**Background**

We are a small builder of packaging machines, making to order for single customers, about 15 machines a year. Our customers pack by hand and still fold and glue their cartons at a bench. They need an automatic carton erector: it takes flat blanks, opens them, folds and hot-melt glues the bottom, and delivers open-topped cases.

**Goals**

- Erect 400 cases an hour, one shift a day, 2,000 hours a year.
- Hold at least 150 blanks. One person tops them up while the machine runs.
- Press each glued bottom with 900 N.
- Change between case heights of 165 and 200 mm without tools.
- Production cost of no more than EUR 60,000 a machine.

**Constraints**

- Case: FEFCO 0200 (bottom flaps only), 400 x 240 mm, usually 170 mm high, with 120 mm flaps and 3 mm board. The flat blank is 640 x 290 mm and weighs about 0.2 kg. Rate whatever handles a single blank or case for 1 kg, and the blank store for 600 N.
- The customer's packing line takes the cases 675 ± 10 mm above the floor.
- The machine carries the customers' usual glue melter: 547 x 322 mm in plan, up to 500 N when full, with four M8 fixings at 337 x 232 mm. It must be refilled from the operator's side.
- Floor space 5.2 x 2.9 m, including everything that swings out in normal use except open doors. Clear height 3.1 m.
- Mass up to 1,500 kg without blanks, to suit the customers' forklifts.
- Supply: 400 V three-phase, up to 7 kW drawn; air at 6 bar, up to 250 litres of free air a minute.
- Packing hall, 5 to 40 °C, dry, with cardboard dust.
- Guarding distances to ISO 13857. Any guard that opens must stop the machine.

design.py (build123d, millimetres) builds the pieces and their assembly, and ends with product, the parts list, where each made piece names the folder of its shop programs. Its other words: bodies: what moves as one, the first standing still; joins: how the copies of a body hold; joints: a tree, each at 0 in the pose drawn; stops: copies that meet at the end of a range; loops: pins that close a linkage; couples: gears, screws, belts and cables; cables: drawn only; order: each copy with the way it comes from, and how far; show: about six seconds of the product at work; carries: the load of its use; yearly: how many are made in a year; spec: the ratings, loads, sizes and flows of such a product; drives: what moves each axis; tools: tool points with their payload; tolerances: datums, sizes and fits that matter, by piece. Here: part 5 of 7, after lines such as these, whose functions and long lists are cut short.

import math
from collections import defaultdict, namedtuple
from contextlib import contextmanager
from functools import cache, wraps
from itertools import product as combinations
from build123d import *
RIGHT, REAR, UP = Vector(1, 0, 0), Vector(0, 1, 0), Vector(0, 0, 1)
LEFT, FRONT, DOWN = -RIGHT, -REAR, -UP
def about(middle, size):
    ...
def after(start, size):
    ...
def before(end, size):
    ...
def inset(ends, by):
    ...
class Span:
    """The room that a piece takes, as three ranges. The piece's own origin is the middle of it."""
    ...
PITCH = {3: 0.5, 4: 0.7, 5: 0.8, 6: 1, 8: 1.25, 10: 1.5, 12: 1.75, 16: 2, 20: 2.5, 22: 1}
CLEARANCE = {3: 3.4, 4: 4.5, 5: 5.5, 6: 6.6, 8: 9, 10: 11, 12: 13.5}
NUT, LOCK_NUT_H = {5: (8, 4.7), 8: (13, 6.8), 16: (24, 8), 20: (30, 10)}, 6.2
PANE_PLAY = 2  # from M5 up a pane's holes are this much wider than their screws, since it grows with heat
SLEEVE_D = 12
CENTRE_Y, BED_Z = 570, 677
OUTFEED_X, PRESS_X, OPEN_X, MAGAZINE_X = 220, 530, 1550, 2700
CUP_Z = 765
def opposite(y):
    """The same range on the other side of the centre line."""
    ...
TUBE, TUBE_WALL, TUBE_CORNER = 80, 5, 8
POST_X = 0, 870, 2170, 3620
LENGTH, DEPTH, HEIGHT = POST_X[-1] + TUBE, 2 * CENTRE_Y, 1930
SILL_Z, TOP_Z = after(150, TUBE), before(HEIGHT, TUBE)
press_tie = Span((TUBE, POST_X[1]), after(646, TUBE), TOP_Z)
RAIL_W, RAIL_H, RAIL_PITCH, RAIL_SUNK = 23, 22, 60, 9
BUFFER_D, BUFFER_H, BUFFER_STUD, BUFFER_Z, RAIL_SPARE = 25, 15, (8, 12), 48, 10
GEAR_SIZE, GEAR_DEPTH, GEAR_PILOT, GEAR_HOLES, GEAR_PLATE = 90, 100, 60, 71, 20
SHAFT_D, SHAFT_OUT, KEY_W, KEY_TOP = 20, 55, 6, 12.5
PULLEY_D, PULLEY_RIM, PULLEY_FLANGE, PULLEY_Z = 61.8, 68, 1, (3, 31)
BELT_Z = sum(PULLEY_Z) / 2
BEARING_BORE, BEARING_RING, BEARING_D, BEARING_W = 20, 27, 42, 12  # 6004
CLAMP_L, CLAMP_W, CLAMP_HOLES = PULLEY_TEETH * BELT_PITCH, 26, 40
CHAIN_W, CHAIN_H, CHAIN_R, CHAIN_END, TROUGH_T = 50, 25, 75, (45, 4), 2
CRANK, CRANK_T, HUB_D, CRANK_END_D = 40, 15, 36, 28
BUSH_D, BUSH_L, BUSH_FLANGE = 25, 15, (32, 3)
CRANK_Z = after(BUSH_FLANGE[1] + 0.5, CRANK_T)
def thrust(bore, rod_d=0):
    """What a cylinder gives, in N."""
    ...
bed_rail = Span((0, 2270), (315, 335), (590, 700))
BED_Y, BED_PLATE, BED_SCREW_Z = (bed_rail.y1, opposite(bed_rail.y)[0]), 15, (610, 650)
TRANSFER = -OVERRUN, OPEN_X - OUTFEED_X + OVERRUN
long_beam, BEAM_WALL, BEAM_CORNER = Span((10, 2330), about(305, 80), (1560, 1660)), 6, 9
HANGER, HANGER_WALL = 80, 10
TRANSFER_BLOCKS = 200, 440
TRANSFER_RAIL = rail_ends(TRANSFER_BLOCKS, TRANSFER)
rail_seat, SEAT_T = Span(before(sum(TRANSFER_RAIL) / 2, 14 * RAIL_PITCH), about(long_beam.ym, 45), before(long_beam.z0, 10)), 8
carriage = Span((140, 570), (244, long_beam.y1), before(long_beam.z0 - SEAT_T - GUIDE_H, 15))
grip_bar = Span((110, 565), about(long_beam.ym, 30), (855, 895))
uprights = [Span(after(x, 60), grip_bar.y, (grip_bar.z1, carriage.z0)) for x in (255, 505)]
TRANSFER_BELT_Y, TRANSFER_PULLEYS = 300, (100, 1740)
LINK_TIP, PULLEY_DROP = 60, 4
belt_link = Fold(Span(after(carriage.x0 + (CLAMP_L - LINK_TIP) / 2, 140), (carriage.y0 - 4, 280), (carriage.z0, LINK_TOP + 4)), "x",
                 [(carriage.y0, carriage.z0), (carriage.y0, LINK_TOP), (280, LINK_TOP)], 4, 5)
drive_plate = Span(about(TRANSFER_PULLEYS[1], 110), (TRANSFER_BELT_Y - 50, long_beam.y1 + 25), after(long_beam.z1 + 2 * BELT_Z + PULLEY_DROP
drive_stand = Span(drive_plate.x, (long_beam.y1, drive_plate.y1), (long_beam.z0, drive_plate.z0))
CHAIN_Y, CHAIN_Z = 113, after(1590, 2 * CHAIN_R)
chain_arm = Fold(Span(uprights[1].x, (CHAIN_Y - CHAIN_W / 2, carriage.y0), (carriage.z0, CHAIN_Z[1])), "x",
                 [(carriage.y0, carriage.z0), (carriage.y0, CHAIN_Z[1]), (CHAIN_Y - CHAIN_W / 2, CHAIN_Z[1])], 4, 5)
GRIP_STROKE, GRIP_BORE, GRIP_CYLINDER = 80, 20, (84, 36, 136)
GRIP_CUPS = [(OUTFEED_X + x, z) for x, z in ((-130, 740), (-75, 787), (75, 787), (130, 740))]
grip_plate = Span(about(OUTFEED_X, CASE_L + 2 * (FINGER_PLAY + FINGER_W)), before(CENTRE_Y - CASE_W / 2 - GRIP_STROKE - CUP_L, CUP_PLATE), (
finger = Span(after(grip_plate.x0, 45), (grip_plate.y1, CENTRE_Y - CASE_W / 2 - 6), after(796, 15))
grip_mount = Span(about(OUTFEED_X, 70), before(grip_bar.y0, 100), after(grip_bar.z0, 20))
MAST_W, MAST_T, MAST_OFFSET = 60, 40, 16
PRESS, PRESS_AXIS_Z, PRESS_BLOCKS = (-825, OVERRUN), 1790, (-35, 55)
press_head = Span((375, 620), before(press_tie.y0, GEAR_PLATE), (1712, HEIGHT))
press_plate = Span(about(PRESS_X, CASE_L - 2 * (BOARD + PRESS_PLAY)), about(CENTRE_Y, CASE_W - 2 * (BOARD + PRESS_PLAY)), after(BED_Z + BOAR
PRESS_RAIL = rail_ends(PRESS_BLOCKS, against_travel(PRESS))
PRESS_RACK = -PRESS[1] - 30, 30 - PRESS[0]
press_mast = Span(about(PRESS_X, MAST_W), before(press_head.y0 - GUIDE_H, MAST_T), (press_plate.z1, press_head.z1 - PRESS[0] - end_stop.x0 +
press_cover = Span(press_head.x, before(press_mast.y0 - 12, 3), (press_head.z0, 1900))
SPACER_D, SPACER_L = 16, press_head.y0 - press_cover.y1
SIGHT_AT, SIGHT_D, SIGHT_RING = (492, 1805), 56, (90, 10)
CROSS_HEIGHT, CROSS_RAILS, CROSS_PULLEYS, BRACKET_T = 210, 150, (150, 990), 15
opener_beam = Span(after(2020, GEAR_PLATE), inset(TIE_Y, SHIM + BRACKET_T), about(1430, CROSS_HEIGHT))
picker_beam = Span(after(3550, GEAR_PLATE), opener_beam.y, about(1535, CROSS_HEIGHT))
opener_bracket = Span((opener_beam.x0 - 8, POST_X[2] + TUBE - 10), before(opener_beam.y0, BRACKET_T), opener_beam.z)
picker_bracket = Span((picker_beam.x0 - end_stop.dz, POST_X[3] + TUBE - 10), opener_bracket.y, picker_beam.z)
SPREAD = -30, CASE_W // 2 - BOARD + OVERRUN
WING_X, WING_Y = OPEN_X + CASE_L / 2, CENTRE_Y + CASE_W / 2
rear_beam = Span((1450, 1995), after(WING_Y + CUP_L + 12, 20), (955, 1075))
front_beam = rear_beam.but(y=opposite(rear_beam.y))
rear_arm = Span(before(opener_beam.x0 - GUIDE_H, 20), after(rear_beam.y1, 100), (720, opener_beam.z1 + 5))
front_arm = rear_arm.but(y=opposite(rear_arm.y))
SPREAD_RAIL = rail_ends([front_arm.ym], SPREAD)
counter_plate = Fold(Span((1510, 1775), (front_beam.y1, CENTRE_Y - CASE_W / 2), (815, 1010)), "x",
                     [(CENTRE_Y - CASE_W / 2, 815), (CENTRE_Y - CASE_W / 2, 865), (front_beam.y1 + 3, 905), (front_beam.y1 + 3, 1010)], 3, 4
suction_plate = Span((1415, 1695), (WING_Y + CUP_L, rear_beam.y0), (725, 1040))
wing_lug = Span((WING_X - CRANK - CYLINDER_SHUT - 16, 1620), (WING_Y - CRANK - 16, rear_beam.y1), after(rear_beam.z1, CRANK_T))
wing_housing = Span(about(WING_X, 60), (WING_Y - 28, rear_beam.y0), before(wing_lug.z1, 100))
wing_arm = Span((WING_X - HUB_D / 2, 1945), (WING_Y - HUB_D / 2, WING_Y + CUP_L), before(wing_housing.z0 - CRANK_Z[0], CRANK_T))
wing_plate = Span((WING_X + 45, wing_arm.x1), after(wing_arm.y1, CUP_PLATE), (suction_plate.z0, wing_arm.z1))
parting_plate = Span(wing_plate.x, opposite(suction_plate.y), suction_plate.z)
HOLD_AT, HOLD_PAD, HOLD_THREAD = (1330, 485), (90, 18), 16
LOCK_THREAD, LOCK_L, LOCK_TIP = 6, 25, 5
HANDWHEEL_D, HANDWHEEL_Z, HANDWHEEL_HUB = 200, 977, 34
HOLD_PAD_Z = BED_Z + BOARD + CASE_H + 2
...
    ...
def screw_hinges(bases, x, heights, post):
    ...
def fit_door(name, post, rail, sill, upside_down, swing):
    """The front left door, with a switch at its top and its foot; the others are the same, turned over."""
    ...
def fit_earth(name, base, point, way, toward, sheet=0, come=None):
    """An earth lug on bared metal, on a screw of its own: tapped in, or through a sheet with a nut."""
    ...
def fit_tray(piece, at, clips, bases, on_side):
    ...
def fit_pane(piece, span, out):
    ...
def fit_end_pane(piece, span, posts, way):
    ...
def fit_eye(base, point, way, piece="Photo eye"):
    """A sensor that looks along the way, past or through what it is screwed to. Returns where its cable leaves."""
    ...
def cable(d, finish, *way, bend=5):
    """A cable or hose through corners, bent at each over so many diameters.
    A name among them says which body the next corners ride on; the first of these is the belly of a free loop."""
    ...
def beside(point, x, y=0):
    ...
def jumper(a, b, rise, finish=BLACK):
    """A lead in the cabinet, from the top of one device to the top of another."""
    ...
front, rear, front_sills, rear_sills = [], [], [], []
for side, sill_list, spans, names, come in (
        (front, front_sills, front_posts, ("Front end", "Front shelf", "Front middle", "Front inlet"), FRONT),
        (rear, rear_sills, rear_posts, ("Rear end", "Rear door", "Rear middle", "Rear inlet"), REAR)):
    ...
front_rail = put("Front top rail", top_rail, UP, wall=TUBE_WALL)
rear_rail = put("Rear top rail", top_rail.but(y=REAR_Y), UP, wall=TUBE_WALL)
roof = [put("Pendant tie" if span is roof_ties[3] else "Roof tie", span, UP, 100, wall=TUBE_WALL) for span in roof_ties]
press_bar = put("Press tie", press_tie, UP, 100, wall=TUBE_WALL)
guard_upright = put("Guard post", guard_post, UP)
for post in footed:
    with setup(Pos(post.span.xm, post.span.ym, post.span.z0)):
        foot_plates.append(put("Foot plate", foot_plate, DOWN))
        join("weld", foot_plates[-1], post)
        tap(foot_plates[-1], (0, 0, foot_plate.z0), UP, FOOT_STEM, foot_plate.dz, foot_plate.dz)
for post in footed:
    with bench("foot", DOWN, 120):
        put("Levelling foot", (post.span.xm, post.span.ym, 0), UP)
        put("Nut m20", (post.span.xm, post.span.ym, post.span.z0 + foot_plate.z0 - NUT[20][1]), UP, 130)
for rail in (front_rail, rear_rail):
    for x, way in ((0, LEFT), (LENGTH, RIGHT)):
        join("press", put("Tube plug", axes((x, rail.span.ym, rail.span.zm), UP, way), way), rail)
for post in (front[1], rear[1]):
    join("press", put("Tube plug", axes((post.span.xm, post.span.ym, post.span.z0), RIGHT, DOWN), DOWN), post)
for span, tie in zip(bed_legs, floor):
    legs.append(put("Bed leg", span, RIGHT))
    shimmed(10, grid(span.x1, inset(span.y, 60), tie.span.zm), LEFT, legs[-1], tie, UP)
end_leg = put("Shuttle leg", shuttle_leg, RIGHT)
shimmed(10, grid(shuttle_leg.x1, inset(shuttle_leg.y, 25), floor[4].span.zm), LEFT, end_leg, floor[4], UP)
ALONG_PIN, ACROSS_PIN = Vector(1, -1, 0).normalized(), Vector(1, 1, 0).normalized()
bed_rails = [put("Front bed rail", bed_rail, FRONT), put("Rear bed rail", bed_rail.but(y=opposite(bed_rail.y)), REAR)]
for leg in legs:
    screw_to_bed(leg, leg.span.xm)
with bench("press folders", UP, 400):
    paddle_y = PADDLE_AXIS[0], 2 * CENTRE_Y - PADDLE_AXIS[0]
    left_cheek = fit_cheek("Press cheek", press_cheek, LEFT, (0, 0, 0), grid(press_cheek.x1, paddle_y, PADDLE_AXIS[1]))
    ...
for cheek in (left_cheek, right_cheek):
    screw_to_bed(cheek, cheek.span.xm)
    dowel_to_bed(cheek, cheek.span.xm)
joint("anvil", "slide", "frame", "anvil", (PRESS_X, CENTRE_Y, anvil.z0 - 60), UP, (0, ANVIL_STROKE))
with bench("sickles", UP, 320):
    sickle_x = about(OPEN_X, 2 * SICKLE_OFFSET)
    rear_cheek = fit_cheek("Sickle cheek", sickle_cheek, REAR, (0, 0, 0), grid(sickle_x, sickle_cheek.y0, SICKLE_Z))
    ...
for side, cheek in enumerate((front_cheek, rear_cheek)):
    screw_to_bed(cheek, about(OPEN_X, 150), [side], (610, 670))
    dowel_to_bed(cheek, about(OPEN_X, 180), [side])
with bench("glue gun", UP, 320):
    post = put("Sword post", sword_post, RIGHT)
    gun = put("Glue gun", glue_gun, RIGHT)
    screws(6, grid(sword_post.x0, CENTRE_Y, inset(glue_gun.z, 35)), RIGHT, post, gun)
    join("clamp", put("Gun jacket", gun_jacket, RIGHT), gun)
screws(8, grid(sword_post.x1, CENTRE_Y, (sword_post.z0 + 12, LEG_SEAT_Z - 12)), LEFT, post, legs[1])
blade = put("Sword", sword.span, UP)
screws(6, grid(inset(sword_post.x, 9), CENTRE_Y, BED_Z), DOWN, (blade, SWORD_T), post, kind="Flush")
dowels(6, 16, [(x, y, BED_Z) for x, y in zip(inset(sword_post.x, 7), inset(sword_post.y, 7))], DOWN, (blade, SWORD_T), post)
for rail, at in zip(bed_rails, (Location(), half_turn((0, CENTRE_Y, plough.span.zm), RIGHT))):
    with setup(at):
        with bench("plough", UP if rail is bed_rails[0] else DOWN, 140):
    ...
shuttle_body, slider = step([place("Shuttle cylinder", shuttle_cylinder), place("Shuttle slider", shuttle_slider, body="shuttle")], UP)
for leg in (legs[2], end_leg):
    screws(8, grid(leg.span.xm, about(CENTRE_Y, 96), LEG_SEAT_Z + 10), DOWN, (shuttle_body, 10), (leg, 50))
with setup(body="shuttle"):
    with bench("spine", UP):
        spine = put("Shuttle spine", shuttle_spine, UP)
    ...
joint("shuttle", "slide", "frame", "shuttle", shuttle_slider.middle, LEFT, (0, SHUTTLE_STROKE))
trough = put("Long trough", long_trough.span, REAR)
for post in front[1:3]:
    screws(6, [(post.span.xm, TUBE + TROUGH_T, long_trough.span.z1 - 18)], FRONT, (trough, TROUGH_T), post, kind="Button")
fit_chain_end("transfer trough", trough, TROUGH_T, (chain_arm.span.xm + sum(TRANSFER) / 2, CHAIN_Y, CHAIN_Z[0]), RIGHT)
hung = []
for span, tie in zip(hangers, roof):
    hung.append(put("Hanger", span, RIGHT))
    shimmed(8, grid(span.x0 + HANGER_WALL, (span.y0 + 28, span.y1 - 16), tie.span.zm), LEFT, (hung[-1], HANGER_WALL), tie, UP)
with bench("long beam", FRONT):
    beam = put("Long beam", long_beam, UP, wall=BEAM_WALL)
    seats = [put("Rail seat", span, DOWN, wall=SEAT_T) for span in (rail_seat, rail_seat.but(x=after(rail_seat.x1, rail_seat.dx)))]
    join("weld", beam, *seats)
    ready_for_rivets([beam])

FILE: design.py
for hanger in hung:
    screws(10, grid(hanger.span.xm + 8, hanger.span.y0 + HANGER_WALL, inset(long_beam.z, 25)), FRONT, (hanger, HANGER_WALL), beam)
for x, way in zip(long_beam.x, (LEFT, RIGHT)):
    join("press", put("Beam plug", axes((x, long_beam.ym, long_beam.zm), UP, way), way), beam)
under_beam, on_seat = [axes((0, long_beam.ym, z), RIGHT, DOWN) for z in (long_beam.z0, long_beam.z0 - SEAT_T)]
with setup(on_seat):
    blocks, xs = fit_rail("Transfer rail", seats, TRANSFER_RAIL, TRANSFER_BLOCKS, "transfer")
with setup(under_beam):
    for point in grid(xs, 0, 0):  # the tap and the screws run out into these holes
        drill(beam, point, DOWN, CLEARANCE[8], BEAM_WALL)
    buffer = fit_end_stop(beam, carriage.x0 + TRANSFER[0], 0, RIGHT)
with setup(body="transfer"):
    with bench("carriage", [DOWN * 10, RIGHT * 150, FRONT * 900]):
        plate = put("Carriage", carriage, UP)
        bars = [put("Upright", span, DOWN) for span in uprights]
        bar = put("Grip bar", grip_bar, DOWN)
        for upright in bars:
            xs = inset(upright.span.x, 14)
            screws(8, grid(xs, grip_bar.ym, carriage.z1), DOWN, plate, upright)
            screws(8, grid(xs, grip_bar.ym, grip_bar.z0), UP, bar, upright, kind="Flush")
        mount = put("Grip mount", grip_mount, FRONT)
        screws(6, grid(inset(grip_mount.x, 12), grip_bar.y1, grip_mount.zm), FRONT, bar, mount)
        with bench("gripper", DOWN):
            grip_at = axes((OUTFEED_X, grip_plate.y0 - GRIP_CYLINDER[2], grip_bar.z0 - GRIP_CYLINDER[1] / 2), RIGHT, REAR)
            grip_body, grip_yoke = step([place("Grip cylinder", grip_at), place("Grip yoke", grip_at, body="grip")], DOWN)
            cup_plate = put("Grip plate", grip_plate, REAR, body="grip")
            screws(5, grid(about(OUTFEED_X, 34), grip_plate.y1, grip_at.position.Z), FRONT, cup_plate, (grip_yoke, 12))
            grip_cups = fit_cups(cup_plate, [(x, grip_plate.y1, z) for x, z in GRIP_CUPS], REAR)
            for at in (Location(), half_turn((OUTFEED_X, 0, finger.zm), REAR)):
                with setup(at, "grip"):
                    screws(5, grid((finger.x0 + 10, finger.x1 - 15), grip_plate.y0, finger.zm), REAR, cup_plate, put("Finger", finger, REAR))
        screws(5, grid(about(OUTFEED_X, 36), (grip_mount.y0 + 15, grip_mount.y1 - 35), grip_mount.z1), DOWN, mount, (grip_body, GRIP_CYLINDER[1]))
    with setup(on_seat):
        for rail_block, x in zip(blocks, TRANSFER_BLOCKS):
            screw_to_block(plate, carriage.dz, rail_block, x)
    arm = put("Chain arm", chain_arm.span, FRONT, 30)
    screws(6, grid(inset(chain_arm.span.x, 12), carriage.y0 - chain_arm.thickness, carriage.zm), REAR, (arm, chain_arm.thickness), plate)
    fit_chain_end("transfer arm", arm, chain_arm.thickness, (chain_arm.span.xm, CHAIN_Y, CHAIN_Z[1]), RIGHT)
stand = put("Drive stand", drive_stand, REAR)
screws(8, grid(inset(drive_stand.x, 20), drive_stand.y1, inset(long_beam.z, 25)), FRONT, stand, beam)
dowels(8, 30, grid(inset(drive_stand.x, 15), drive_stand.y1, long_beam.zm), FRONT, stand, beam)
with bench("transfer drive", UP):
    motor_plate = put("Drive plate", drive_plate, UP)
    with setup(axes((TRANSFER_PULLEYS[1], TRANSFER_BELT_Y, drive_plate.z0), LEFT, DOWN)):
        gearbox, shaft = fit_servo("transfer", motor_plate, 0)
        with setup(Pos(0, 0, PULLEY_DROP)):
            pulley = fit_wheel("Timing pulley", shaft, PULLEY_D, BELT_Z)
screws(8, grid(row(inset(drive_plate.x, 13), 45), drive_stand.ym, drive_plate.z1), DOWN, motor_plate, stand)
dowels(8, 30, grid(inset(drive_plate.x, 32), drive_stand.ym, drive_plate.z1), DOWN, motor_plate, stand)
with setup(axes((TRANSFER_PULLEYS[1], TRANSFER_BELT_Y, long_beam.z1), LEFT, UP)):
    with setup(Pos(TRANSFER_PULLEYS[1] - TRANSFER_PULLEYS[0], 0, 0)):
        idler = fit_idler("transfer", beam)
    with setup(setups[-1].at.inverse(), "transfer"):
        arm = put("Belt link", belt_link.span, FRONT)
        screws(6, grid(row(inset(belt_link.span.x, 10), 40), belt_link.span.y0, carriage.zm), REAR, (arm, belt_link.thickness), plate)
    clamp = fit_belt_clamp(TRANSFER_PULLEYS[1] - belt_link.span.x0 - LINK_TIP / 2, arm, belt_link.thickness, LEFT, "Button")
    belt = put("Transfer belt", (0, 0, BELT_Z), "wound")
joint("transfer", "slide", "frame", "transfer", (carriage.xm, long_beam.ym, long_beam.z0 - SEAT_T - RAIL_H / 2), RIGHT, TRANSFER)
stop("transfer", TRANSFER[0], plate, buffer)
transfer_beam, transfer_plate = beam, plate
belt_drive("transfer", gearbox, shaft, pulley, idler, belt, clamp, 1000, -1)
joint("grip", "slide", "transfer", "grip", grip_at.position + REAR * 40, REAR, (0, GRIP_STROKE))
drive("grip", grip_body, grip_yoke, thrust(GRIP_BORE), thrust(GRIP_BORE), 300)

# ---- Press
with bench("press", [FRONT * 130, UP * 700]):
    head = put("Press head", press_head, UP)
    spacer_spots = grid(inset(press_cover.x, 15), press_head.y0, (press_cover.z0 + 15, press_cover.z1 - 38))
    spacers = [put("Cover spacer", pointing(point, FRONT), FRONT) for point in spacer_spots]
    for spacer, (x, y, z) in zip(spacers, spacer_spots):
        screws(6, [(x, press_head.y1, z)], FRONT, head, (spacer, SPACER_L), kind="Flush")
    with setup(axes((PRESS_X + MAST_OFFSET, press_head.y0, PRESS_AXIS_Z), UP, FRONT)):
        mast = fit_mast("press", head, press_mast, PRESS_RAIL, PRESS_RACK, PRESS_BLOCKS, 1, PRESS, 800, 90)
screws(10, grid((press_head.x0 + 40, press_mast.x0 - 30, press_head.x1 - 22), press_head.y0, press_tie.zm + 8), REAR, head, press_bar)
plunger = put("Press plate", press_plate, DOWN, body="press")
screws(8, grid(inset(press_mast.x, 14), CENTRE_Y, press_plate.z0), UP, plunger, mast, kind="Flush")
dowels(6, 24, grid(PRESS_X, inset(press_mast.y, 7), press_plate.z0), UP, plunger, mast)
with bench("press cover", FRONT, 20):
    cover = put("Press cover", press_cover, UP)
    ring = put("Sight ring", pointing((SIGHT_AT[0], press_cover.y0, SIGHT_AT[1]), FRONT), FRONT)
    screws(4, grid(about(SIGHT_AT[0], 75), press_cover.y1, SIGHT_AT[1]), FRONT, cover, (ring, SIGHT_RING[1]), kind="Button", engaged=2)
for spacer, (x, y, z) in zip(spacers, spacer_spots):
    screws(6, [(x, press_cover.y0, z)], REAR, cover, (spacer, SPACER_L))

# ---- Opener
spread_rails = [("Spread rail", SPREAD_RAIL, [front_arm.ym], "spread"), ("Spread rail", opposite(SPREAD_RAIL), [rear_arm.ym], "rear arm")]
beam, _, guides, spread_drive = fit_cross_beam("spread", "Opener", opener_beam, opener_bracket, (front[2], rear[2]), spread_rails)
with setup(cross_axes(opener_beam)):
    stop_y = front_arm.y0 + SPREAD[0], front_arm.y1 + SPREAD[1]
    buffers = [fit_end_stop(beam, *along_cross(y), CROSS_RAILS / 2, way) for y, way in zip((*stop_y, *opposite(stop_y)), (LEFT, RIGHT) * 2)]
arm_screw_z = row(inset(front_beam.z, 18), 50)
with setup(body="spread"), bench("front arm", LEFT, 50):
    near_arm = put("Front arm", front_arm, UP)
    near_beam = put("Front beam", front_beam, REAR)
    screws(8, grid(front_arm.xm, front_beam.y1, arm_screw_z), FRONT, near_beam, near_arm)
    backing = put("Counter plate", counter_plate.span, REAR)
    screws(6, grid(row(inset(counter_plate.span.x, 30), 200), front_beam.y1 + counter_plate.thickness, 985), FRONT, (backing, counter_plate.thickness), near_beam, kind="Button")
    cup_plate = put("Parting plate", parting_plate, REAR)
    screws(8, grid(inset(parting_plate.x, 25), parting_plate.y1, (975, 1020)), FRONT, cup_plate, near_beam)
    parting_cups = fit_cups(cup_plate, grid(inset(parting_plate.x, 35), parting_plate.y1, CUP_Z), REAR)
    holder = put("Hold bracket", hold_bracket, DOWN)
    screws(6, grid((front_beam.x0 + 12, hold_bracket.x1 - 12), front_beam.ym, hold_bracket.z0), UP, holder, near_beam)
    tap(holder, (*HOLD_AT, hold_bracket.z1), DOWN, HOLD_THREAD, hold_bracket.dz, hold_bracket.dz)
    with setup(Pos(*HOLD_AT), "hold-down"):
        hold_spindle = put("Hold spindle", (0, 0, HOLD_PAD_Z + 2 + HOLD_SPINDLE_L), UP, 110)
        pad_nut = put("Nut m16", (0, 0, HOLD_PAD_Z + HOLD_PAD[1]), DOWN, 25)
        tap(put("Hold pad", (0, 0, HOLD_PAD_Z), DOWN, 25), (0, 0, HOLD_PAD_Z + HOLD_PAD[1]), DOWN, HOLD_THREAD, HOLD_PAD[1], HOLD_PAD[1])
        wheel_nut = put("Nut m16", (0, 0, HANDWHEEL_Z), UP, 40)
        wheel_z = HANDWHEEL_Z + NUT[HOLD_THREAD][1]
        tap(put("Handwheel", (0, 0, wheel_z), UP, 40), (0, 0, wheel_z), UP, HOLD_THREAD, HANDWHEEL_HUB, HANDWHEEL_HUB)
    lock_at, lock_way = (HOLD_AT[0] - HOLD_THREAD / 2, HOLD_AT[1], hold_bracket.zm), HOLD_AT[0] - HOLD_THREAD / 2 - hold_bracket.x0
    drill(holder, (hold_bracket.x0, *lock_at[1:]), RIGHT, LOCK_THREAD - PITCH[LOCK_THREAD], lock_way + 2, LOCK_THREAD, lock_way - 3, blind=True)
    knob = put("Lock knob", pointing(lock_at, LEFT), LEFT, 25, body="lock knob")
with setup(body="rear arm"), bench("rear arm", LEFT, 50):
    far_arm = put("Rear arm", rear_arm, UP)
    far_beam = put("Rear beam", rear_beam, FRONT)
    screws(8, grid(rear_arm.xm, rear_beam.y0, arm_screw_z), REAR, far_beam, far_arm, kind="Flush")
    cup_plate = put("Suction plate", suction_plate, FRONT)
    screws(8, grid((suction_plate.x1 - 90, suction_plate.x1 - 20), suction_plate.y0, (975, 1020)), REAR, cup_plate, far_beam)
    opener_cups = fit_cups(cup_plate, grid(inset(suction_plate.x, 35), suction_plate.y0, CUP_Z), FRONT)
    lug = put("Wing lug", wing_lug, UP)
    screws(8, grid((rear_beam.x0 + 15, wing_lug.x1 - 20), rear_beam.ym, wing_lug.z1), DOWN, lug, far_beam)
    with bench("wing", FRONT):
        housing = put("Wing housing", wing_housing, UP)
        for z, way in zip(wing_housing.z, (DOWN, UP)):
            join("press", put("Bush", pointing((WING_X, WING_Y, z), way), way, 25), housing)
        with setup(body="wing"):
            with bench("wing plate", DOWN, 140):
                shaft = put("Wing shaft", (WING_X, WING_Y, wing_arm.z0), UP)
                arm = put("Wing arm", wing_arm, DOWN)
                with setup(Pos(WING_X, WING_Y, 0)):
                    pin_hub(arm, shaft, wing_arm.zm, ALONG_PIN)
                cup_plate = put("Wing plate", wing_plate, REAR)
                screws(6, grid(inset(wing_plate.x, 25), wing_plate.y1, wing_arm.zm), FRONT, cup_plate, (arm, 32), kind="Flush")
                wing_cups = fit_cups(cup_plate, grid(inset(wing_plate.x, 35), wing_plate.y0, CUP_Z), FRONT)
            with setup(Pos(WING_X, WING_Y, wing_housing.z1)):
                crank = put("Crank", (0, 0, CRANK_Z[0]), UP, turn=(0, 0, 90))
                pin_hub(crank, shaft, sum(CRANK_Z) / 2, ACROSS_PIN)
    screws(8, grid(inset(wing_housing.x, 13), rear_beam.y1, (wing_housing.z0 + 15, rear_beam.z1 - 15)), FRONT, far_beam, (housing, 50))
    with setup(Pos(WING_X, WING_Y, wing_housing.z1)):
        fit_cylinder("wing", "Large", lug, crank, 1, 180)
with setup(cross_axes(opener_beam)):
    clamps = []
    for arm, pair, turn in ((near_arm, guides[:2], 0), (far_arm, guides[2:], 180)):
        x = along_cross(arm.span.ym)[0]
        for blocks, y in zip(pair, about(0, CROSS_RAILS)):
            with setup(Pos(0, y, 0)):
                screw_to_block(arm, arm.span.dx, blocks[0], x, reached=[UP * 30])
        with setup(Location((x, 0, 0), (0, 0, turn))):
            clamps.insert(0, fit_belt_clamp(-CLAMP_HOLES / 2, arm, arm.span.dx, LEFT))
    belt = put("Cross belt", (0, 0, BELT_Z), "wound")
with setup(under_beam):  # the transfer's far stop lies in the way of the front arm, and so follows it
    stop("transfer", TRANSFER[1], transfer_plate, fit_end_stop(transfer_beam, carriage.x1 + TRANSFER[1], 0, LEFT))
for name, arm, way in (("spread", front_arm, REAR), ("rear arm", rear_arm, FRONT)):
    joint(name, "slide", "frame", name, (opener_beam.x0 - RAIL_H / 2, arm.ym, opener_beam.zm + CROSS_RAILS / 2), way, SPREAD)
for end, buffer in zip(SPREAD, buffers):
    stop("spread", end, near_arm, buffer)
belt_drive("spread", *spread_drive, belt, clamps[1], 500, 1)
couples.append({"follows": "rear arm", "drive": "spread", "ratio": 1, "between": [c.name for c in clamps], "belt": belt.name})
joint("lock knob", "screw", "spread", "lock knob", lock_at, LEFT, (0, 360 * lock_way / PITCH[LOCK_THREAD]), pitch=PITCH[LOCK_THREAD], comes_out=True)
joint("hold-down", "screw", "spread", "hold-down", (*HOLD_AT, hold_bracket.zm), UP, [360 * mm / PITCH[HOLD_THREAD] for mm in HOLD_RANGE],
      pitch=PITCH[HOLD_THREAD], holds_by=[knob.name, hold_spindle.name], after={"lock knob": 360})
for end, jam_nut in zip(joints[-1]["range"], (wheel_nut, pad_nut)):
    stop("hold-down", end, jam_nut, holder)

# ---- Picker
beam, bracket, guides, reach_drive = fit_cross_beam("reach", "Picker", picker_beam, picker_bracket, (front[3], rear[3]), [("Reach rail", REACH_RAIL_Y, REACH_BLOCKS_Y, "reach")])
with setup(cross_axes(picker_beam)):
    buffers = [[fit_end_stop(beam, *along_cross(lift_head.y1 - REACH[0]), y, RIGHT),
                fit_buffer(bracket, (*along_cross(picker_beam.y0), y, BUFFER_Z), LEFT, BRACKET_T)] for y in about(0, CROSS_RAILS)]
trough = put("Short trough", short_trough.span, RIGHT)
screws(5, grid(picker_beam.x1 + TROUGH_T, row(inset(short_trough.span.y, 40), 260), picker_beam.z1 - 11), LEFT, (trough, TROUGH_T), beam, kind="Button")
fit_chain_end("reach trough", trough, TROUGH_T, (REACH_CHAIN_X, picker_chain_arm.span.ym - REACH[1] / 2, REACH_CHAIN_Z[0]), FRONT)
with setup(body="reach"), bench("picker", LEFT, 300):
    head = put("Lift head", lift_head, UP)
    with setup(axes((lift_head.x0, LIFT_RAIL_Y, LIFT_AXIS_Z), UP, LEFT)):
        mast = fit_mast("lift", head, lift_mast, LIFT_RAIL, LIFT_RACK, LIFT_BLOCKS, -1, LIFT, 800, 0)
    arm, span = put("Picker chain arm", picker_chain_arm.span, RIGHT), picker_chain_arm.span
    screws(6, grid(span.x0 + picker_chain_arm.thickness, inset(span.y, 14), span.z0 + 16), LEFT, (arm, picker_chain_arm.thickness), head)
    fit_chain_end("reach arm", arm, picker_chain_arm.thickness, (REACH_CHAIN_X, span.ym, REACH_CHAIN_Z[1]), FRONT)
with setup(cross_axes(picker_beam)):
    for blocks, y in zip(guides, about(0, CROSS_RAILS)):
        with setup(Pos(0, y, 0)):
            for rail_block, x in zip(blocks, along_cross(*REACH_BLOCKS_Y)):
                screw_to_block(head, GEAR_PLATE, rail_block, x, "Flush")
    clamp = fit_belt_clamp(along_cross(lift_head.y1 - 10 - CLAMP_HOLES / 2)[0], head, GEAR_PLATE, RIGHT, "Flush")
    belt = put("Cross belt", (0, 0, BELT_Z), "wound")
with setup(body="lift"):
    with bench("suction bar", FRONT):
        bar = put("Pick bar", pick_bar, UP)
        gusset = put("Pick gusset", pick_gusset, FRONT)
        screws(8, grid(inset(pick_gusset.x, 20), pick_gusset.y0, pick_bar.zm), REAR, gusset, bar)
        cup_plate = put("Pick plate", pick_plate, FRONT)
        screws(6, grid(row(inset(pick_plate.x, 30), 250), pick_plate.y0, pick_bar.zm), REAR, cup_plate, bar)
        pick_cups = fit_cups(cup_plate, grid(PICK_CUP_X, pick_plate.y0, PICK_CUP_Z), FRONT)
    screws(8, grid(lift_mast.xm, pick_gusset.y0, (lift_mast.z0 + 20, pick_gusset.z1 - 18)), REAR, gusset, mast)
joint("reach", "slide", "frame", "reach", (picker_beam.x0 - RAIL_H / 2, lift_head.ym, picker_beam.zm + CROSS_RAILS / 2), FRONT, REACH)
for end, buffer in zip(REACH, buffers[1]):
    stop("reach", end, head, buffer)
belt_drive("reach", *reach_drive, belt, clamp, 1000, -1)

# ---- Magazine: the cross beam is welded, takes both rails and goes in over the infill pane, between the two height brackets
infill = put("Infill pane", infill_pane, FRONT)
screws(5, grid(guard_post.xm, infill_pane.y0, row((300, 900), 300)), REAR, infill, guard_upright, kind="Button", washer=True)
drill(guard_upright, (guard_post.x1, guard_post.ym, STACK_SENSOR_Z + LENS_Z), LEFT, 16, guard_post.dx)
ports["stack sensor"] = fit_eye(guard_upright, (guard_post.x1, guard_post.ym, STACK_SENSOR_Z), LEFT, "Stack sensor")
GATE_OPEN = {"gate": GATE_STROKE}
lift_sides = [(lambda span: span, RIGHT, front[2]), (other_post, LEFT, front[3])]

with setup(body="magazine"), bench("magazine", [UP * 450, FRONT * 600]):
    with bench("cross beam", UP):
        beam = put("Cross beam", cross_beam, UP, wall=CROSS_BEAM_WALL[0])
        beam_ends = [put("Cross end", side(cross_end), -way) for side, way, _ in lift_sides]
        lugs = [put("Rail lug", span, UP) for span in (rail_lug, rail_lug.but(x=before(far_rail.x0, rail_lug.dx)))]
        join("weld", beam, *beam_ends, *lugs)
        ready_for_rivets([beam])
    rails, cheek_spans, tail_drums = [], [], []
    for name, span, lug, out in (("Near", near_rail, lugs[0], LEFT), ("Far", far_rail, lugs[1], RIGHT)):
        outer, inner = span.x if out is LEFT else span.x[::-1]
        with bench("rail", UP):
            rail = put(name + " rail", span, UP, wall=MAGAZINE_WALL)
            strip = put("Wear strip", wear_strip.but(x=about(span.xm, wear_strip.dx)), UP)
            screws(5, grid(span.xm, row(inset(span.y, 30), 420), wear_strip.z1), DOWN, strip, rail, kind="Flush")
            guide = put("Side guide", against(side_guide, outer, out), out)
            screws(6, grid(outer + out.X * side_guide.dx, (-1165, -1040, -700, -300, -60), side_guide.z0 + 14), -out, guide, rail, kind="Button")
            with bench("tail drum", FRONT), setup(pointing((span.xm, TAIL_Y, DRUM_Z), RIGHT)):
                drum = put("Tail drum", (0, 0, 0), UP, body=name.lower() + " tail drum")
                rings = [fit_bearing(DRUM_ENDS[0], DOWN, "magazine", drum)]
                axle = put("Tail axle", (0, 0, 0), UP)
                rings.append(fit_bearing(DRUM_ENDS[1] - BEARING_W, UP, "magazine", drum))
                join("press", axle, *rings)
                joint(drum.body, "hinge", "magazine", drum.body, (0, 0, 0), UP)
            for seat_x, way in ((outer, out), (inner, -out)):
                plate = put("Fork", against(fork, seat_x, way), way)
                screws(8, grid(seat_x + way.X * fork.dx, FORK_SCREW_Y, RAIL_SCREW_Z), -way, (plate, fork.dx, "slots"), rail, kind="Button")
                screws(10, [(seat_x + way.X * fork.dx, TAIL_Y, DRUM_Z)], -way, plate, (axle, span.dx))
        screws(8, grid(inner - out.X * rail_lug.dx, inset(rail_lug.y, 18), (RAIL_SCREW_Z, rail_lug.z1 - 14)), out, lug, rail)
        rails.append(rail)
        tail_drums.append(drum)
        cheek_spans.append(against(head_cheek, outer, out))
    with bench("skirt", REAR, 300):
        sheet, pane = put("Skirt", skirt.span, UP), put("Skirt pane", skirt_pane, FRONT)
        screws(5, grid(row(inset(skirt_pane.x, 30), 240), skirt.span.y1, skirt.span.z0 + 14), FRONT, (sheet, skirt.thickness), pane, kind="Button", nuts=True, washer=True)
    screws(6, grid(row(inset(TONGUE_X, 30), 230), TONGUE_Y + 28, cross_beam.z1 + skirt.thickness), DOWN, (sheet, skirt.thickness), beam, kind="Button")
    head_axes = lambda x, way=RIGHT: axes((x, HEAD_Y, DRUM_Z), UP, way)
    with setup(body="feed"), bench("head shaft", REAR):
        head_shaft = put("Head shaft", (HEAD_SHAFT_X[0], HEAD_Y, DRUM_Z), UP)
        head_drums = []
        for x, way in zip(KEY_X[1:], (LEFT, RIGHT)):
            put("Key", (x, HEAD_Y, DRUM_Z + SHAFT_D / 2 - KEY_SUNK), UP, 10)
            with setup(head_axes(x)):
                head_drums.append(fit_wheel("Head drum", head_shaft, DRUM_D, 0, UP * way.X, 140))
    lip = put("Stop bar", stop_bar, UP)
    cheeks = []
    for span, rail, out in zip(cheek_spans, rails, (LEFT, RIGHT)):
        cheek, seat_x = put("Head cheek", span, out, 90), span.x[out is RIGHT]
        cheeks.append(cheek)
        screws(8, grid(seat_x, (span.y0 + 35, near_rail.y1 - 20), RAIL_SCREW_Z), -out, cheek, rail, kind="Button")
        screws(6, grid(seat_x, stop_bar.ym, (stop_bar.z0 + 15, span.z1 - 15)), -out, cheek, (lip, STOP_LIP))
        housing, insert = step([place("Flange housing", head_axes(seat_x, out)), place("Flange insert", head_axes(seat_x, out), body="feed")], out, 90)
        with setup(head_axes(seat_x, out)):
            fit_set_screw(insert, 29, FLANGE_HEIGHT - 5, "Short set screw")
        screws(10, grid(seat_x + out.X * 11, about(HEAD_Y, FLANGE_BOLTS), DRUM_Z), -out, (housing, 11), cheek, washer=True)
    put("Key", (KEY_X[0], HEAD_Y, DRUM_Z + SHAFT_D / 2 - KEY_SUNK), UP, 10, body="feed")
    with setup(head_axes(worm_plate.x1)):
        head_pulley = fit_wheel("Timing pulley", head_shaft, PULLEY_D, BELT_Z, DOWN)
    spacer = put("Worm spacer", worm_spacer, LEFT)
    with bench("worm gearmotor", LEFT):
        plate = put("Worm plate", worm_plate, UP)
        with setup(axes((worm_plate.x0, WORM_Y, DRUM_Z), UP, RIGHT)):
            worm_box, worm_shaft = place("Worm gearbox", (0, 0, 0)), place("Worm shaft", (0, 0, 0), body="worm shaft")
            step([worm_box, place("Worm motor", (0, 0, 0)), worm_shaft], DOWN)
            screws(6, grid(about(0, GEAR_HOLES), about(0, GEAR_HOLES), worm_plate.dx), DOWN, (plate, worm_plate.dx), (worm_box, 30), kind="Flush")
            joint("worm shaft", "hinge", "magazine", "worm shaft", (0, 0, 0), UP)
            with setup(Pos(0, 0, worm_plate.dx)):
                worm_pulley = fit_wheel("Timing pulley", worm_shaft, PULLEY_D, BELT_Z)
    screws(8, grid(worm_plate.x0, WORM_SCREW_Y, WORM_SCREW_Z), RIGHT, (plate, worm_plate.dx, "slots"), spacer, rails[0])
    feed_belt = put("Feed belt", axes((KEY_X[0], WORM_Y, DRUM_Z), REAR, RIGHT), "wound")
    guard_spots = grid(GUARD_X[0], (-320, -50), DRUM_Z)
    tubes = [put("Guard spacer", pointing(point, RIGHT), LEFT, 100) for point in guard_spots]
    guard = put("Belt guard", belt_guard.span, [LEFT * 4, REAR * 130, LEFT * 200])
    screws(6, [Vector(point) + LEFT * belt_guard.thickness for point in guard_spots], RIGHT,
           (guard, belt_guard.thickness), (tubes[0], near_rail.x0 - GUARD_X[0], "bore"), rails[0])
    wing = put("Guard wing", guard_wing.span, LEFT)
    wing_spots = [(head_cheek.x0 - guard_wing.thickness, y, z) for y, z in ((25, 660), (75, 660), (75, 720))]
    screws(5, wing_spots, RIGHT, (wing, guard_wing.thickness), cheeks[0], kind="Button")
    flat_belts = [put("Magazine belt", axes((rail.span.xm, TAIL_Y, DRUM_Z), REAR, RIGHT), "wound") for rail in rails]
joint("feed", "hinge", "magazine", "feed", (MAGAZINE_X, HEAD_Y, DRUM_Z), LEFT)
couples.append({"follows": "worm shaft", "drive": "feed", "between": [worm_pulley.name, head_pulley.name], "belt": feed_belt.name})
for tail, head, belt in zip(tail_drums, head_drums, flat_belts):
    couples.append({"follows": tail.body, "drive": "feed", "between": [tail.name, head.name], "belt": belt.name})
drive("feed", worm_box, worm_shaft, 60, 60, 84)  # the inverter limits the peak to what the belt bears

spindle_pulleys, low_arms = [], []
for (side, inward, post), beam_end, name in zip(lift_sides, beam_ends, ("left spindle", "crank")):
    x = side(lift_base).xm
    with bench("height bracket", [-inward * 150, FRONT * 1500]):
        base = put("Lift base", side(lift_base), UP, turn=(0, 0 if inward is RIGHT else 180, 0))
        arms = [put(piece, side(span), FRONT) for piece, span in zip(("Lift arm", "Top arm"), lift_arms)]
        join("weld", base, *arms)
        low_arms.append(arms[0])
        if inward is RIGHT:
            lug = put("Idler lug", idler_lug, RIGHT)
            join("weld", lug, arms[0])
        for arm, piece in zip(arms, ("Bush", "Small bush")):
            join("press", put(piece, (x, SPINDLE_Y, arm.span.z1), UP, 25), arm)
        with setup(body="magazine"), bench("slide", -inward, 80):
            low = put("Low slide", side(low_slide), UP, turn=(0, 0 if inward is RIGHT else 180, 0))
            high = put("High slide", side(high_slide), UP)
            screws(8, grid(about(x, 26), -128, low_slide.z0), UP, low, high)
            for slide, z, way in ((low, low_slide.z0, DOWN), (high, high_slide.z1, UP)):
                join("press", put("Bush", pointing((x, GUIDE_ROD_Y, z), way), way, 25), slide)
            nut_block = put("Spindle nut", Span(about(x, SPINDLE_NUT[0]), about(SPINDLE_Y, SPINDLE_NUT[1]), before(low_slide.z0, SPINDLE_NUT[2])), DOWN)
            screws(6, grid(x, about(SPINDLE_Y, 54), nut_block.span.z0), UP, nut_block, low, sunk=7)
        with setup(Pos(x, GUIDE_ROD_Y, 0)):
            put("Guide rod", (0, 0, lift_base.z0), UP, lift_base.dz + 10)
            for arm in arms:
                fit_set_screw(arm, lift_base.dx, arm.span.zm, shaft_d=GUIDE_ROD_D)
        with setup(Pos(x, SPINDLE_Y, 0), name):
            spindle = put("Spindle", (0, 0, 0), DOWN, 600)
            top = put("Spindle collar" if inward is RIGHT else "Hand crank", (0, 0, lift_base.z1 + BUSH_FLANGE[1]), UP)
            pin_hub(top, spindle, lift_base.z1 + BUSH_FLANGE[1] + CRANK_T / 2, ALONG_PIN)
            with setup(axes((0, 0, idler_lug.z0), RIGHT, DOWN)):
                spindle_pulleys.append(fit_wheel("Timing pulley", spindle, PULLEY_D, BELT_Z))
            turns = [-360 * mm / SPINDLE_LEAD for mm in MAGAZINE_LIFT[::-1]] if inward is LEFT else None
            joint(name, "hinge", "frame", name, (0, 0, lift_base.z1), UP, turns, holds_by=[spindle.name, nut_block.name], after=GATE_OPEN)
    screws(8, grid(x - inward.X * 15, lift_base.y0, (lift_base.z0 + 45, lift_base.zm + 60, lift_base.zm - 60, lift_base.z1 - 45)), REAR, base, post)
    screws(10, grid(x - inward.X * low_slide.dx / 2, CROSS_SCREW_Y, low_slide.zm), inward, low, beam_end, sunk=11)
    zs = [z for z in inset(lift_base.z, 50) if inward is LEFT or z < INFILL_Z]
    screws(5, grid(x + inward.X * 18, infill_pane.y1, zs), FRONT, infill, base, kind="Button", washer=True, reached=[REAR * 100])
with setup(axes((ROD_X + TENSIONER_AT[0], SPINDLE_Y + TENSIONER_AT[1], idler_lug.z0), RIGHT, DOWN)):
    idler = fit_idler("spindle", lug, slotted=True)
spindle_belt = put("Spindle belt", (ROD_X, SPINDLE_Y, idler_lug.z0 - BELT_Z), "wound")
joint("magazine", "slide", "frame", "magazine", (ROD_X, GUIDE_ROD_Y, low_slide.zm), UP, MAGAZINE_LIFT, holds_by=[spindle.name, nut_block.name], after=GATE_OPEN)
couples.append({"follows": "magazine", "drive": "crank", "ratio": -SPINDLE_LEAD / 360, "between": [nut_block.name, spindle.name], "unit": True})
couples.append({"follows": "left spindle", "drive": "crank", "between": [p.name for p in spindle_pulleys], "belt": spindle_belt.name})
couples.append({"follows": "spindle idler", "drive": "crank", "between": [idler.name, spindle_pulleys[1].name], "belt": spindle_belt.name})
stack = put("Blank stack", (MAGAZINE_X, 0, BELT_TOP), [UP * 2, FRONT * 1500], body="magazine")
join("rests", stack, *flat_belts)

# ---- Gate
cleats = [put("Pane cleat", side(pane_cleat), inward) for side, inward, _ in lift_sides]
for cleat, (_, inward, post) in zip(cleats, lift_sides):
    screws(6, grid(cleat.span.x[inward is RIGHT], pane_cleat.ym, (pane_cleat.z0 + 10, pane_cleat.z0 + 30)), -inward, cleat, post)
bar = put("Pane bar", pane_bar, UP)
for cleat in cleats:
    screws(6, [(cleat.span.xm, pane_bar.ym, pane_bar.z1)], DOWN, bar, cleat)
pane = put("Upper pane", upper_pane, FRONT)
screws(5, grid(row(inset(upper_pane.x, 40), 430), upper_pane.y0, upper_pane.z1 - 12), REAR, pane, front_rail, kind="Button", washer=True)
screws(5, grid(row(about(BAY_X, 1200), 300), upper_pane.y0, pane_bar.zm), REAR, pane, bar, kind="Button", washer=True)


def fit_sleeves(pane, points, way):
    """Steel sleeves in a pane, put in along the way. Returns them as a layer for their screws."""
    for point in points:
        drill(pane, point, way, SLEEVE_D + PANE_PLAY, PANE_T)
    return step([place("Pane sleeve", pointing(point, way)) for point in points], -way, PANE_T + 2)[0], PANE_T, "bore"


with bench("gate", FRONT, 200):
    with setup(body="gate"):
        pane = put("Gate pane", gate_pane, UP)
        bars = [put(piece, span, FRONT) for span, piece in zip(gate_bars, ("Gate bar", "Gate bar", "Gate top bar"))]
        blade = put("Gauge blade", gauge_blade.span, REAR)
        blade_x = GATE_SCREW_X[1:3]
        for bar in bars:
            xs = [x for x in GATE_SCREW_X if bar is not bars[0] or x not in blade_x]
            screws(6, grid(xs, gate_pane.y1, bar.span.zm), FRONT, pane, bar, kind="Button", washer=True)
        screws(6, grid(blade_x, gate_pane.y1 + gauge_blade.thickness, gate_bars[0].zm), FRONT, (blade, gauge_blade.thickness), pane, bars[0], kind="Button")
        arms = [put("Hood arm", span, FRONT) for span in hood_arms]
        arm_x, arm_z = [span.xm for span in hood_arms], hood_arms[0].zm
        sleeve = fit_sleeves(pane, grid(arm_x, gate_pane.y1, arm_z), FRONT)
        for arm in arms:
            screws(8, [(arm.span.xm, gate_pane.y1, arm_z)], FRONT, sleeve, bar, arm, kind="Button", washer=True)
        apron = put("Hood pane", hood_pane, FRONT)
        sleeve = fit_sleeves(apron, grid(arm_x, hood_pane.y0, arm_z), REAR)
        hood = put("Hood bar", hood_bar, FRONT)
        for arm in arms:
            screws(8, [(arm.span.xm, hood_bar.y0, arm_z)], REAR, hood, sleeve, arm, kind="Button")
        screws(6, grid(row(inset(hood_bar.x, 25), 400), hood_pane.y1, hood_bar.z1 - 14), FRONT, apron, hood, kind="Button", washer=True)
    slotted = [put("Gate post", span, way) for span, way in zip(gate_posts, (LEFT, RIGHT))]
for upright, post in zip(slotted, front[2:]):
    screws(5, grid(upright.span.xm, GATE_SLOT[1] - GATE_POST, row((850, 1720), 290)), REAR, (upright, GATE_POST - GATE_SLOT[1]), post)
valve = put("Gate valve", gate_valve, REAR)
screws(5, grid(inset(gate_valve.x, 20), gate_valve.y1, gate_valve.zm), FRONT, valve, front_rail)
gate_at = BAY_X, gate_bars[2].ym, 0
tap(bar, (*gate_at[:2], gate_bars[2].z1), DOWN, 10, 18, GATE_BAR)
gate_barrel, gate_rod = step([place("Gate barrel", gate_at), place("Gate rod", gate_at, body="gate")], UP, 25)
clamp = put("Gate clamp", gate_clamp, UP, 320)
join("clamp", clamp, gate_barrel)
screws(6, grid(inset(gate_clamp.x, 9), gate_clamp.y0, gate_clamp.zm), REAR, clamp, front_rail)
joint("gate", "slide", "frame", "gate", gate_pane.middle, UP, (0, GATE_STROKE))
drive("gate", gate_barrel, gate_rod, thrust(*GATE_BORE), thrust(*GATE_BORE), 150)

# ---- Outfeed, through the window of its pane
fit_end_pane("Outfeed pane", end_pane, (front[0], rear[0]), RIGHT)
with bench("outfeed", LEFT, conveyor.x1 + 40):
    head_at, tail_at = [pointing((x, CENTRE_Y, conveyor.zm), REAR) for x in ROLLER_X]
    frame, drum, idler, belt = step([place("Conveyor frame", conveyor), place("Drum motor", tail_at, body="outfeed"), place("Conveyor roller", head_at, body="outfeed roller"),
                                     place("Conveyor belt", axes((ROLLER_X[0], CENTRE_Y, conveyor.zm), RIGHT, REAR))], UP)
    hood = put("Tunnel", tunnel.span, UP)
    for y, way in zip(tunnel.span.y, (REAR, FRONT)):
        screws(5, grid(row(inset(tunnel.span.x, 60), 370), y, TUNNEL_Z[0] + 13), way, (hood, TUNNEL_T), (frame, CONVEYOR_SIDE), kind="Button", clearance=TUNNEL_HOLE)
    for y, way, bar_y, turn, leads in zip(tunnel.span.y, (REAR, FRONT), (curtain_bar.y, opposite(curtain_bar.y)), (0, 180), (CURTAIN_LEADS, CURTAIN_LEADS[1:])):
        bar = put("Curtain bar", curtain_bar.but(y=bar_y), LEFT, curtain_bar.dx + 10, turn=(turn, 0, 0))
        screws(5, grid(curtain_bar.x0 + CURTAIN_BAR[0] / 2, y, inset(curtain_bar.z, 40)), way, (hood, TUNNEL_T), bar, kind="Button")
        for x in leads:
            drill(hood, (x, y, curtain_bar.zm), way, 8, TUNNEL_T)
for rail, y, way in zip(bed_rails, BED_Y, (REAR, FRONT)):
    seats = grid(CONVEYOR_SCREW_X, y, conveyor.zm)
    tubes = step([place("Conveyor spacer", pointing(point, way)) for point in seats], DOWN, 80)
    screws(8, [Vector(point) - way * bed_rail.dy for point in seats], way, rail, (tubes[0], conveyor.y0 - BED_Y[0], "bore"), (frame, CONVEYOR_SIDE))
for copy, x in zip((idler, drum), ROLLER_X):
    joint(copy.body, "hinge", "frame", copy.body, (x, CENTRE_Y, conveyor.zm), FRONT)
couples.append({"follows": idler.body, "drive": "outfeed", "between": [idler.name, drum.name], "belt": belt.name})
drive("outfeed", frame, drum, 1.2, 2, 660)

# ---- Trays, valves and sensors
for x, y, rail in ((ROOF_TRAY[0], 2, front_rail), (sum(ROOF_TRAY), 2, front_rail), (POST_X[1] + 430, DEPTH - 2 - TRAY_W, rear_rail)):
    fit_tray("Roof tray", Pos(x + ROOF_TRAY[1] / 2, y, HEIGHT), ROOF_CLIPS, [rail] * 3, False)
fit_tray("Riser tray", axes((TUBE, 70, RISER_TRAY[0] + RISER_TRAY[1] / 2), DOWN, FRONT), RISER_CLIPS, [front[0]] * 3, True)
fit_tray("Low tray", axes((BAY_X, lift_arms[0].y0, lift_arms[0].zm - TRAY_H / 2), LEFT, UP), LOW_CLIPS, low_arms[::-1], True)
valves = put("Valve terminal", valve_terminal, REAR)
screws(6, grid(inset(valve_terminal.x, 60), BED_Y[1], valve_terminal.zm), REAR, bed_rails[1], valves)
box = put("Sensor box", sensor_box, FRONT)
screws(5, grid(sensor_box.xm, sensor_box.y0, inset(sensor_box.z, 15)), REAR, box, bed_rails[0])
ports["case eye"] = fit_eye(bed_rails[0], (1330, bed_rail.y0, bed_rail.z1 - 5), REAR)
ports["stack eye"] = fit_eye(lip, (MAGAZINE_X, stop_bar.y1, stop_bar.z0 + STOP_LIP - 2), FRONT)

# ---- Shelf, its pane and the melter
fit_earth("frame earth", front_sills[0], (EARTH_X, TUBE / 2, SILL_Z[1]), UP, LEFT)
with bench("shelf", FRONT):
    table = put("Shelf", shelf.span, UP)
    for piece, (xs, zs) in (("Riser liner", RISER_WINDOW), ("Hose liner", HOSE_WINDOW)):
        join("press", put(piece, axes((sum(xs) / 2, 0, sum(zs) / 2), RIGHT, REAR), REAR, 15), table)
    middle = [sum(ends) / 2 for ends in MELTER_WINDOW]
    join("press", put("Melter liner", axes((*middle, shelf.span.z1 - shelf.thickness), RIGHT, DOWN), DOWN, 15), table)
    fit_earth("shelf earth", table, (EARTH_X, 0, RISER_WINDOW[1][1] - 10), REAR, LEFT)
    box = put("Junction box", junction_box, FRONT)
    screws(6, grid(junction_box.x1 - 30, 0, inset(junction_box.z, 20)), FRONT, (table, shelf.thickness), box, kind="Button")
    service, _ = step([place("Air unit", air_unit), place("Filter bowl", (BOWL_X, air_unit.ym, air_unit.z0))], FRONT)
    screws(6, grid(inset(air_unit.x, 50), 0, air_unit.zm), FRONT, (table, shelf.thickness), service, kind="Button")
for x, post in zip(inset(shelf.span.x, 14), front):
    screws(8, grid(x, APRON_Y, (205, 400, 595)), REAR, (table, shelf.thickness), post, kind="Button")
with bench("shelf pane", FRONT):
    pane = put("Shelf pane", shelf_pane, UP)
    hinge_sets = []
    for at in (Location(), half_turn((shelf_pane.xm, 0, sum(HINGE_Z[1:]) / 2), REAR)):
        with setup(at):
            hinge_sets.append((at, fit_hinges(pane, shelf_pane.x0 - HINGE_GAP, HINGE_Z[1:])))
for (at, bases), post in zip(hinge_sets, front):
    with setup(at):
        screw_hinges(bases, shelf_pane.x0 - HINGE_GAP, HINGE_Z[1:], post)
with setup(Pos(MELTER_AT)):
    melter, *_ = step([place("Melter " + name, (0, 0, 0)) for name in ("base", "housing", "keypad", "gauge")], FRONT, 400)
    screws(8, grid((40, MELTER_W - 170), inset((0, MELTER_D), 45), -shelf.thickness), UP, (table, shelf.thickness), (melter, MELTER_BASE))

# ---- Cabinet
with bench("cabinet", UP):
    shell = put("Cabinet shell", cabinet.span, UP, wall=CABINET_T)
    ends = put("Fan end", fan_end, LEFT, wall=CABINET_T), put("Cable end", cable_end, RIGHT)
    join("weld", shell, *ends)
    put("Grommet", (*[sum(ends) / 2 for ends in FLOOR_WINDOW], HEIGHT), DOWN, 10)
    for y, z in (DRIVE_WINDOW, TERMINAL_WINDOW):
        put("Grommet", axes((cable_end.x1, sum(y) / 2, sum(z) / 2), REAR, LEFT), RIGHT, 10)
    fan = put("Filter fan", pointing((fan_end.x0, *FAN_AT), LEFT), LEFT)
    screws(5, grid(fan_end.x0 - 16, about(FAN_AT[0], FAN_HOLES), about(FAN_AT[1], FAN_HOLES)), RIGHT, (fan, 16), ends[0], kind="Button", nuts=True)
    fit_earth("cabinet earth", shell, (CABINET_EARTH_X, 900, HEIGHT + CABINET_T), UP, LEFT, CABINET_T, [UP * 50, FRONT * 120])
    with bench("mounting plate", FRONT, 300):
        panel = put("Mounting plate", mounting_plate, UP)
        rail = put("Top hat rail", (sum(DIN_X) / 2, PANEL_Y, DIN_Z), FRONT)
        screws(4, grid(row(inset(DIN_X, 20), 280), PANEL_Y - 1, DIN_Z), REAR, (rail, 1), panel, kind="Button")
        x, device_tops = DIN_X[0] + 4, []
        for piece in ("Breaker", "Breaker", "Contactor", *list(DIN_DEVICES)[1:]):
            width, _, height = DIN_DEVICES[piece]
            join("clamp", put(piece, (x + width / 2, PANEL_Y, DIN_Z), RIGHT, DIN_X[1] - x + 5), rail)
            device_tops.append((x + width / 2, PANEL_Y - 35, DIN_Z + height / 2))
            x += width + 2
        for axis, x in DRIVE_X.items():
            case = put("Inverter" if axis == "feed" else "Servo drive", (x, PANEL_Y, DEVICE_Z), FRONT)
            screws(5, grid(x, PANEL_Y - DRIVE_TAB[0], inset(after(DEVICE_Z, DRIVE_SIZE[2]), -DRIVE_TAB[1] / 2)), REAR, (case, DRIVE_TAB[0]), panel, kind="Button")
        with setup(axes((BOARD_AT[0], PANEL_Y, BOARD_AT[1]), RIGHT, FRONT)):
            corners = about(0, BOARD_HOLES[0]), about(0, BOARD_HOLES[1])
            sleeves = step([place("Board spacer", point) for point in grid(*corners, 0)], UP)
            board = put("Supply board", (0, 0, BOARD_SPACER), UP)
            screws(3, grid(*corners, BOARD_SPACER + SUPPLY_BOARD[2]), DOWN, (board, SUPPLY_BOARD[2], "holes"), (sleeves[0], BOARD_SPACER, "bore"), (panel, mounting_plate.dy))
    screws(5, grid((120, 635, 1225), CABINET_Y[1], (2010, 2135)), FRONT, (shell, CABINET_T), panel, kind="Button")
for tie in roof[:2]:
    screws(8, grid(tie.span.xm + 10, (885, 935), HEIGHT + CABINET_T), DOWN, (shell, CABINET_T), tie, kind="Button", reached=[UP * 50, FRONT * 130])
with bench("cabinet cover", FRONT):
    cover = put("Cabinet cover", cabinet_cover, UP)
    fit_earth("cover earth", cover, (CABINET_EARTH_X, cabinet_cover.y1, 1990), REAR, LEFT, cabinet_cover.dy)
screws(5, grid(row(inset(CABINET_X, 18), 640), cabinet_cover.y0, inset(CABINET_Z, 17)), REAR, cover, (shell, CABINET_T), kind="Button")

# ---- Pendant
foot = put("Arm foot", (ARM_X, CENTRE_Y, HEIGHT), UP)
screws(8, grid(about(ARM_X, 46), about(CENTRE_Y, 90), HEIGHT + 8), DOWN, (foot, 8), roof[3])
with bench("arm", UP):
    tube = put("Arm tube", arm_tube, UP)
    elbows = [put("Arm elbow", axes((ARM_X, y, ARM_Z), way, UP), -way) for y, way in ((CENTRE_Y, FRONT), (PENDANT_Y, REAR))]
drop = put("Drop tube", drop_tube, DOWN)
with setup(Pos(ARM_X, PENDANT_Y), "pendant"):
    x, (low, high) = PENDANT_SIZE[0] / 2, PENDANT_Z
    with bench("pendant", DOWN):
        housing = put("Pendant housing", (0, 0, 0), UP)
        for z, way in ((low, DOWN), (high, UP)):
            cap = put("Pendant cap", axes(Vector(0, 0, z) - way * PENDANT_CAP, RIGHT, way), way)
            screws(5, grid(about(0, 60), about(0, 300), z), -way, (cap, PENDANT_CAP), (housing, 30), kind="Flush")
        neck, swivel = step([place("Pendant neck", (0, 0, 0), body="frame"), place("Pendant swivel", (0, 0, high))], UP)
        screws(8, grid(0, about(0, 104), high + 8), DOWN, (swivel, 8), (cap, PENDANT_CAP))
        screen = put("Touch panel", (x, 0, SCREEN_Z), RIGHT)
        screws(4, grid(x + 6, about(0, 260), about(SCREEN_Z, 200)), LEFT, (screen, 6), (housing, PENDANT_WALL), kind="Button")
        tap(housing, (x, *STOP_AT), LEFT, 22, PENDANT_WALL, PENDANT_WALL)
        put("Stop button", pointing((x, *STOP_AT), RIGHT), RIGHT)
    joint("pendant", "hinge", "frame", "pendant", (0, 0, PENDANT_Z[1]), UP, (-150, 150))

for outer, inner, y, z in ((tube, elbows[0], arm_tube.y1 - 20, arm_tube.zm), (tube, elbows[1], arm_tube.y0 + 20, arm_tube.zm), (foot, elbows[0], CENTRE_Y, ARM_Z - 20),
                           (drop, elbows[1], PENDANT_Y, ARM_Z - 20), (drop, neck, PENDANT_Y, drop_tube.z0 + 20)):
    for x, way in zip(arm_tube.x, (RIGHT, LEFT)):
        screws(6, [(x, y, z)], way, (outer, ARM_WALL), (inner, (ARM_TUBE - SPIGOT_BORE) / 2 - ARM_WALL), kind="Button")

put("Case", (CASE_X, CENTRE_Y, BED_Z), LEFT, CASE_WAY, body="case")
joint("case", "slide", "frame", "case", (CASE_X, CENTRE_Y, BED_Z), LEFT, (0, CASE_WAY), loose=True)

# ---- Panes and doors, last of all
for piece, span, posts in (("Press pane", rear_panes[0], rear[:2]), ("Picker pane", rear_panes[1], rear[2:])):
    pane = fit_pane(piece, span, REAR)
    for x, post in zip(inset(span.x, 15), posts):
        screws(5, grid(x, span.y1, HINGE_Z), FRONT, pane, post, kind="Button", washer=True)
fit_end_pane("End pane", end_pane.but(x=after(LENGTH, PANE_T)), (front[3], rear[3]), LEFT)
other_leaf, other_side = half_turn((DOORS_X, 0, door_leaf.zm), REAR), half_turn((DOORS_X, CENTRE_Y, 0), UP)
for at, *door in ((Location(), "front left door", front[1], front_rail, front_sills[1], False, 95),
                  (other_leaf, "front right door", front[2], front_rail, front_sills[1], True, 92),
                  (other_side, "rear right door", rear[2], rear_rail, rear_sills[1], False, 164),
                  (other_side * other_leaf, "rear left door", rear[1], rear_rail, rear_sills[1], True, 164)):
    with setup(at):
        fit_door(*door)

# ---- Cables and hoses
# Supply: 3 x 400 V with neutral and earth, 32 A, from the main switch in the junction box through the riser to two breakers of 16 A.
#   400 V, 14.3 A from the drives' breaker and both contactors: five servo drives (2.6 A, 7.8 A peak, on one DC link) and the inverter (1.3 A).
#   400 V, 5 A from the melter's breaker: the melter, which heats its hose and gun with 230 V and fires the gun's 24 V solenoid.
#   24 V, 10 A from the power supply, in four fused rails of the supply board: safety relay, controller, pendant and fan; valves and outfeed; sensors; brakes.
# Transfer, press, spread, reach and lift: each motor and its brake on its drive by an orange cable, its encoder by a green one.
#   The fieldbus, the brakes' 24 V and the safe torque off each run on from drive to drive.
# Feed motor and its thermal switch: on the inverter, by the grey cable through the low tray. Outfeed drum motor: the valve terminal's motor output.
# Cylinders and ejectors: the valve terminal, on the controller's fieldbus; the cylinders' switches go to its inputs.
#   Their leads are tied to the air tubes or lie in the conduits, and aren't drawn apart from them
# Three emergency stops, eight door switches, the gate's switches, the stack sensor and the outfeed's light curtain: in two channels to the safety relay,
#   which drops both contactors, the drives' torque, the dump valve and the enable of the gun's solenoid.
# Earth: frame, shelf, cabinet and cover each have a wire and a screw of their own; motors, melter and gun a core in their cables.
# Air, 6 bar, behind the dump valve: 29 litres a case to the valve terminal, and a tube each to the melter's pump and the gun.
#   Dumped, the pump relieves the glue's pressure and the gun's spring keeps it shut; only the heat stays on, so that the glue doesn't set.
# Air ahead of the dump valve: the gate's valve alone. The gate moves while its key on the pendant is held, with the rest of the machine stopped.

# In the cabinet
melter_breaker, breaker, first_contactor, second_contactor, power_supply, safety_relay, controller, terminals = device_tops
drive_tops = [(x, PANEL_Y - 100, DEVICE_Z + DRIVE_SIZE[2]) for x in DRIVE_X.values()]
jumper(beside(terminals, -60), beside(breaker, -15), 2230)
jumper(beside(breaker, -15, 15), beside(melter_breaker, 15, 15), 2160)
jumper(beside(melter_breaker, -15, -10), beside(terminals, -75, -10), 2238)
jumper(beside(breaker, 15), beside(first_contactor, -12), 2160)
jumper(beside(first_contactor, 12), beside(second_contactor, -12), 2160)
jumper(beside(breaker, 0, -15), beside(power_supply, -15, -15), 2175)
jumper(beside(second_contactor, 12), beside(drive_tops[-1], 15), 2225)
for a, b in zip(drive_tops[1:], drive_tops):
    jumper(beside(a, -15), beside(b, 15), 2225)
jumper(beside(safety_relay, -6, -30), beside(second_contactor, 0, -30), 2190, YELLOW)
jumper(beside(safety_relay, -6, -40), beside(first_contactor, 0, -40), 2198, YELLOW)
jumper(beside(safety_relay, -6, -52), beside(drive_tops[-1], 15, 13), 2216, YELLOW)
jumper(beside(safety_relay, 6, -40), beside(terminals, -50, -8), 2150, YELLOW)
jumper(beside(safety_relay, 6, -30), beside(terminals, -25, -8), 2142, YELLOW)
jumper(beside(safety_relay, 0, -15), beside(controller, -45, -15), 2165, BLUE)
jumper(beside(controller, 45, -15), beside(terminals, -40), 2160, BLUE)
jumper(beside(controller, -30, -25), beside(drive_tops[-1], 15, -25), 2232, GREEN)
for a, b in zip(drive_tops[1:], drive_tops):
    for y, finish in ((-25, GREEN), (13, YELLOW), (26, BLUE))[:2 if a is drive_tops[-1] else 3]:
        jumper(beside(a, -15, y), beside(b, 15, y), 2225, finish)
rails_to = beside(power_supply, 15, 5), safety_relay, *[beside(terminals, x, -5) for x in (30, 50, 70)]
for x, top in zip((BOARD_INLET_X, *BOARD_OUTLET_X), rails_to):
    x, y, z = BOARD_AT[0] + x, PANEL_Y - BOARD_SPACER - SUPPLY_BOARD[2] - 5, BOARD_AT[1] - SUPPLY_BOARD[1] / 2
    low = z - 18
    lane = low if top[2] < low else top[2] + 45
    cable(4, BLUE, (x, y, z), (x, y, low), (x, top[1], low), *[(x, top[1], lane)] * (lane > low), (*top[:2], lane), top)
jumper(beside(terminals, -65, 12), beside(drive_tops[-2], 15, 26), 2208, BLUE)
jumper(beside(safety_relay, 6, 10), beside(controller, 0, 10), 2155, BLUE)
top = beside(controller, 0, -25)
cable(4, BLUE, (fan_end.x0 + 45, FAN_AT[0] - 55, FAN_AT[1]), (110, 872, FAN_AT[1]), (110, 872, 2222), (top[0], 872, 2222), (*top[:2], 2222), top)
cable(7, GREY, (DRIVE_X["feed"], 945, DEVICE_Z), (DRIVE_X["feed"], 945, 1992), (terminals[0], 945, 1992), (*terminals[:2], 1992), (*terminals[:2], DIN_Z - 30))
for k, lug in enumerate((ports["cabinet earth"], ports["cover earth"])):
    x = DIN_X[1] - 160 + 12 * k
    cable(4, EARTH, (x, PANEL_Y - 45, DIN_Z - 30), (x, PANEL_Y - 45, 2010), (x, 930, 2010), (x, lug.Y + 20, lug.Z + 20), lug + LEFT * 20, lug)
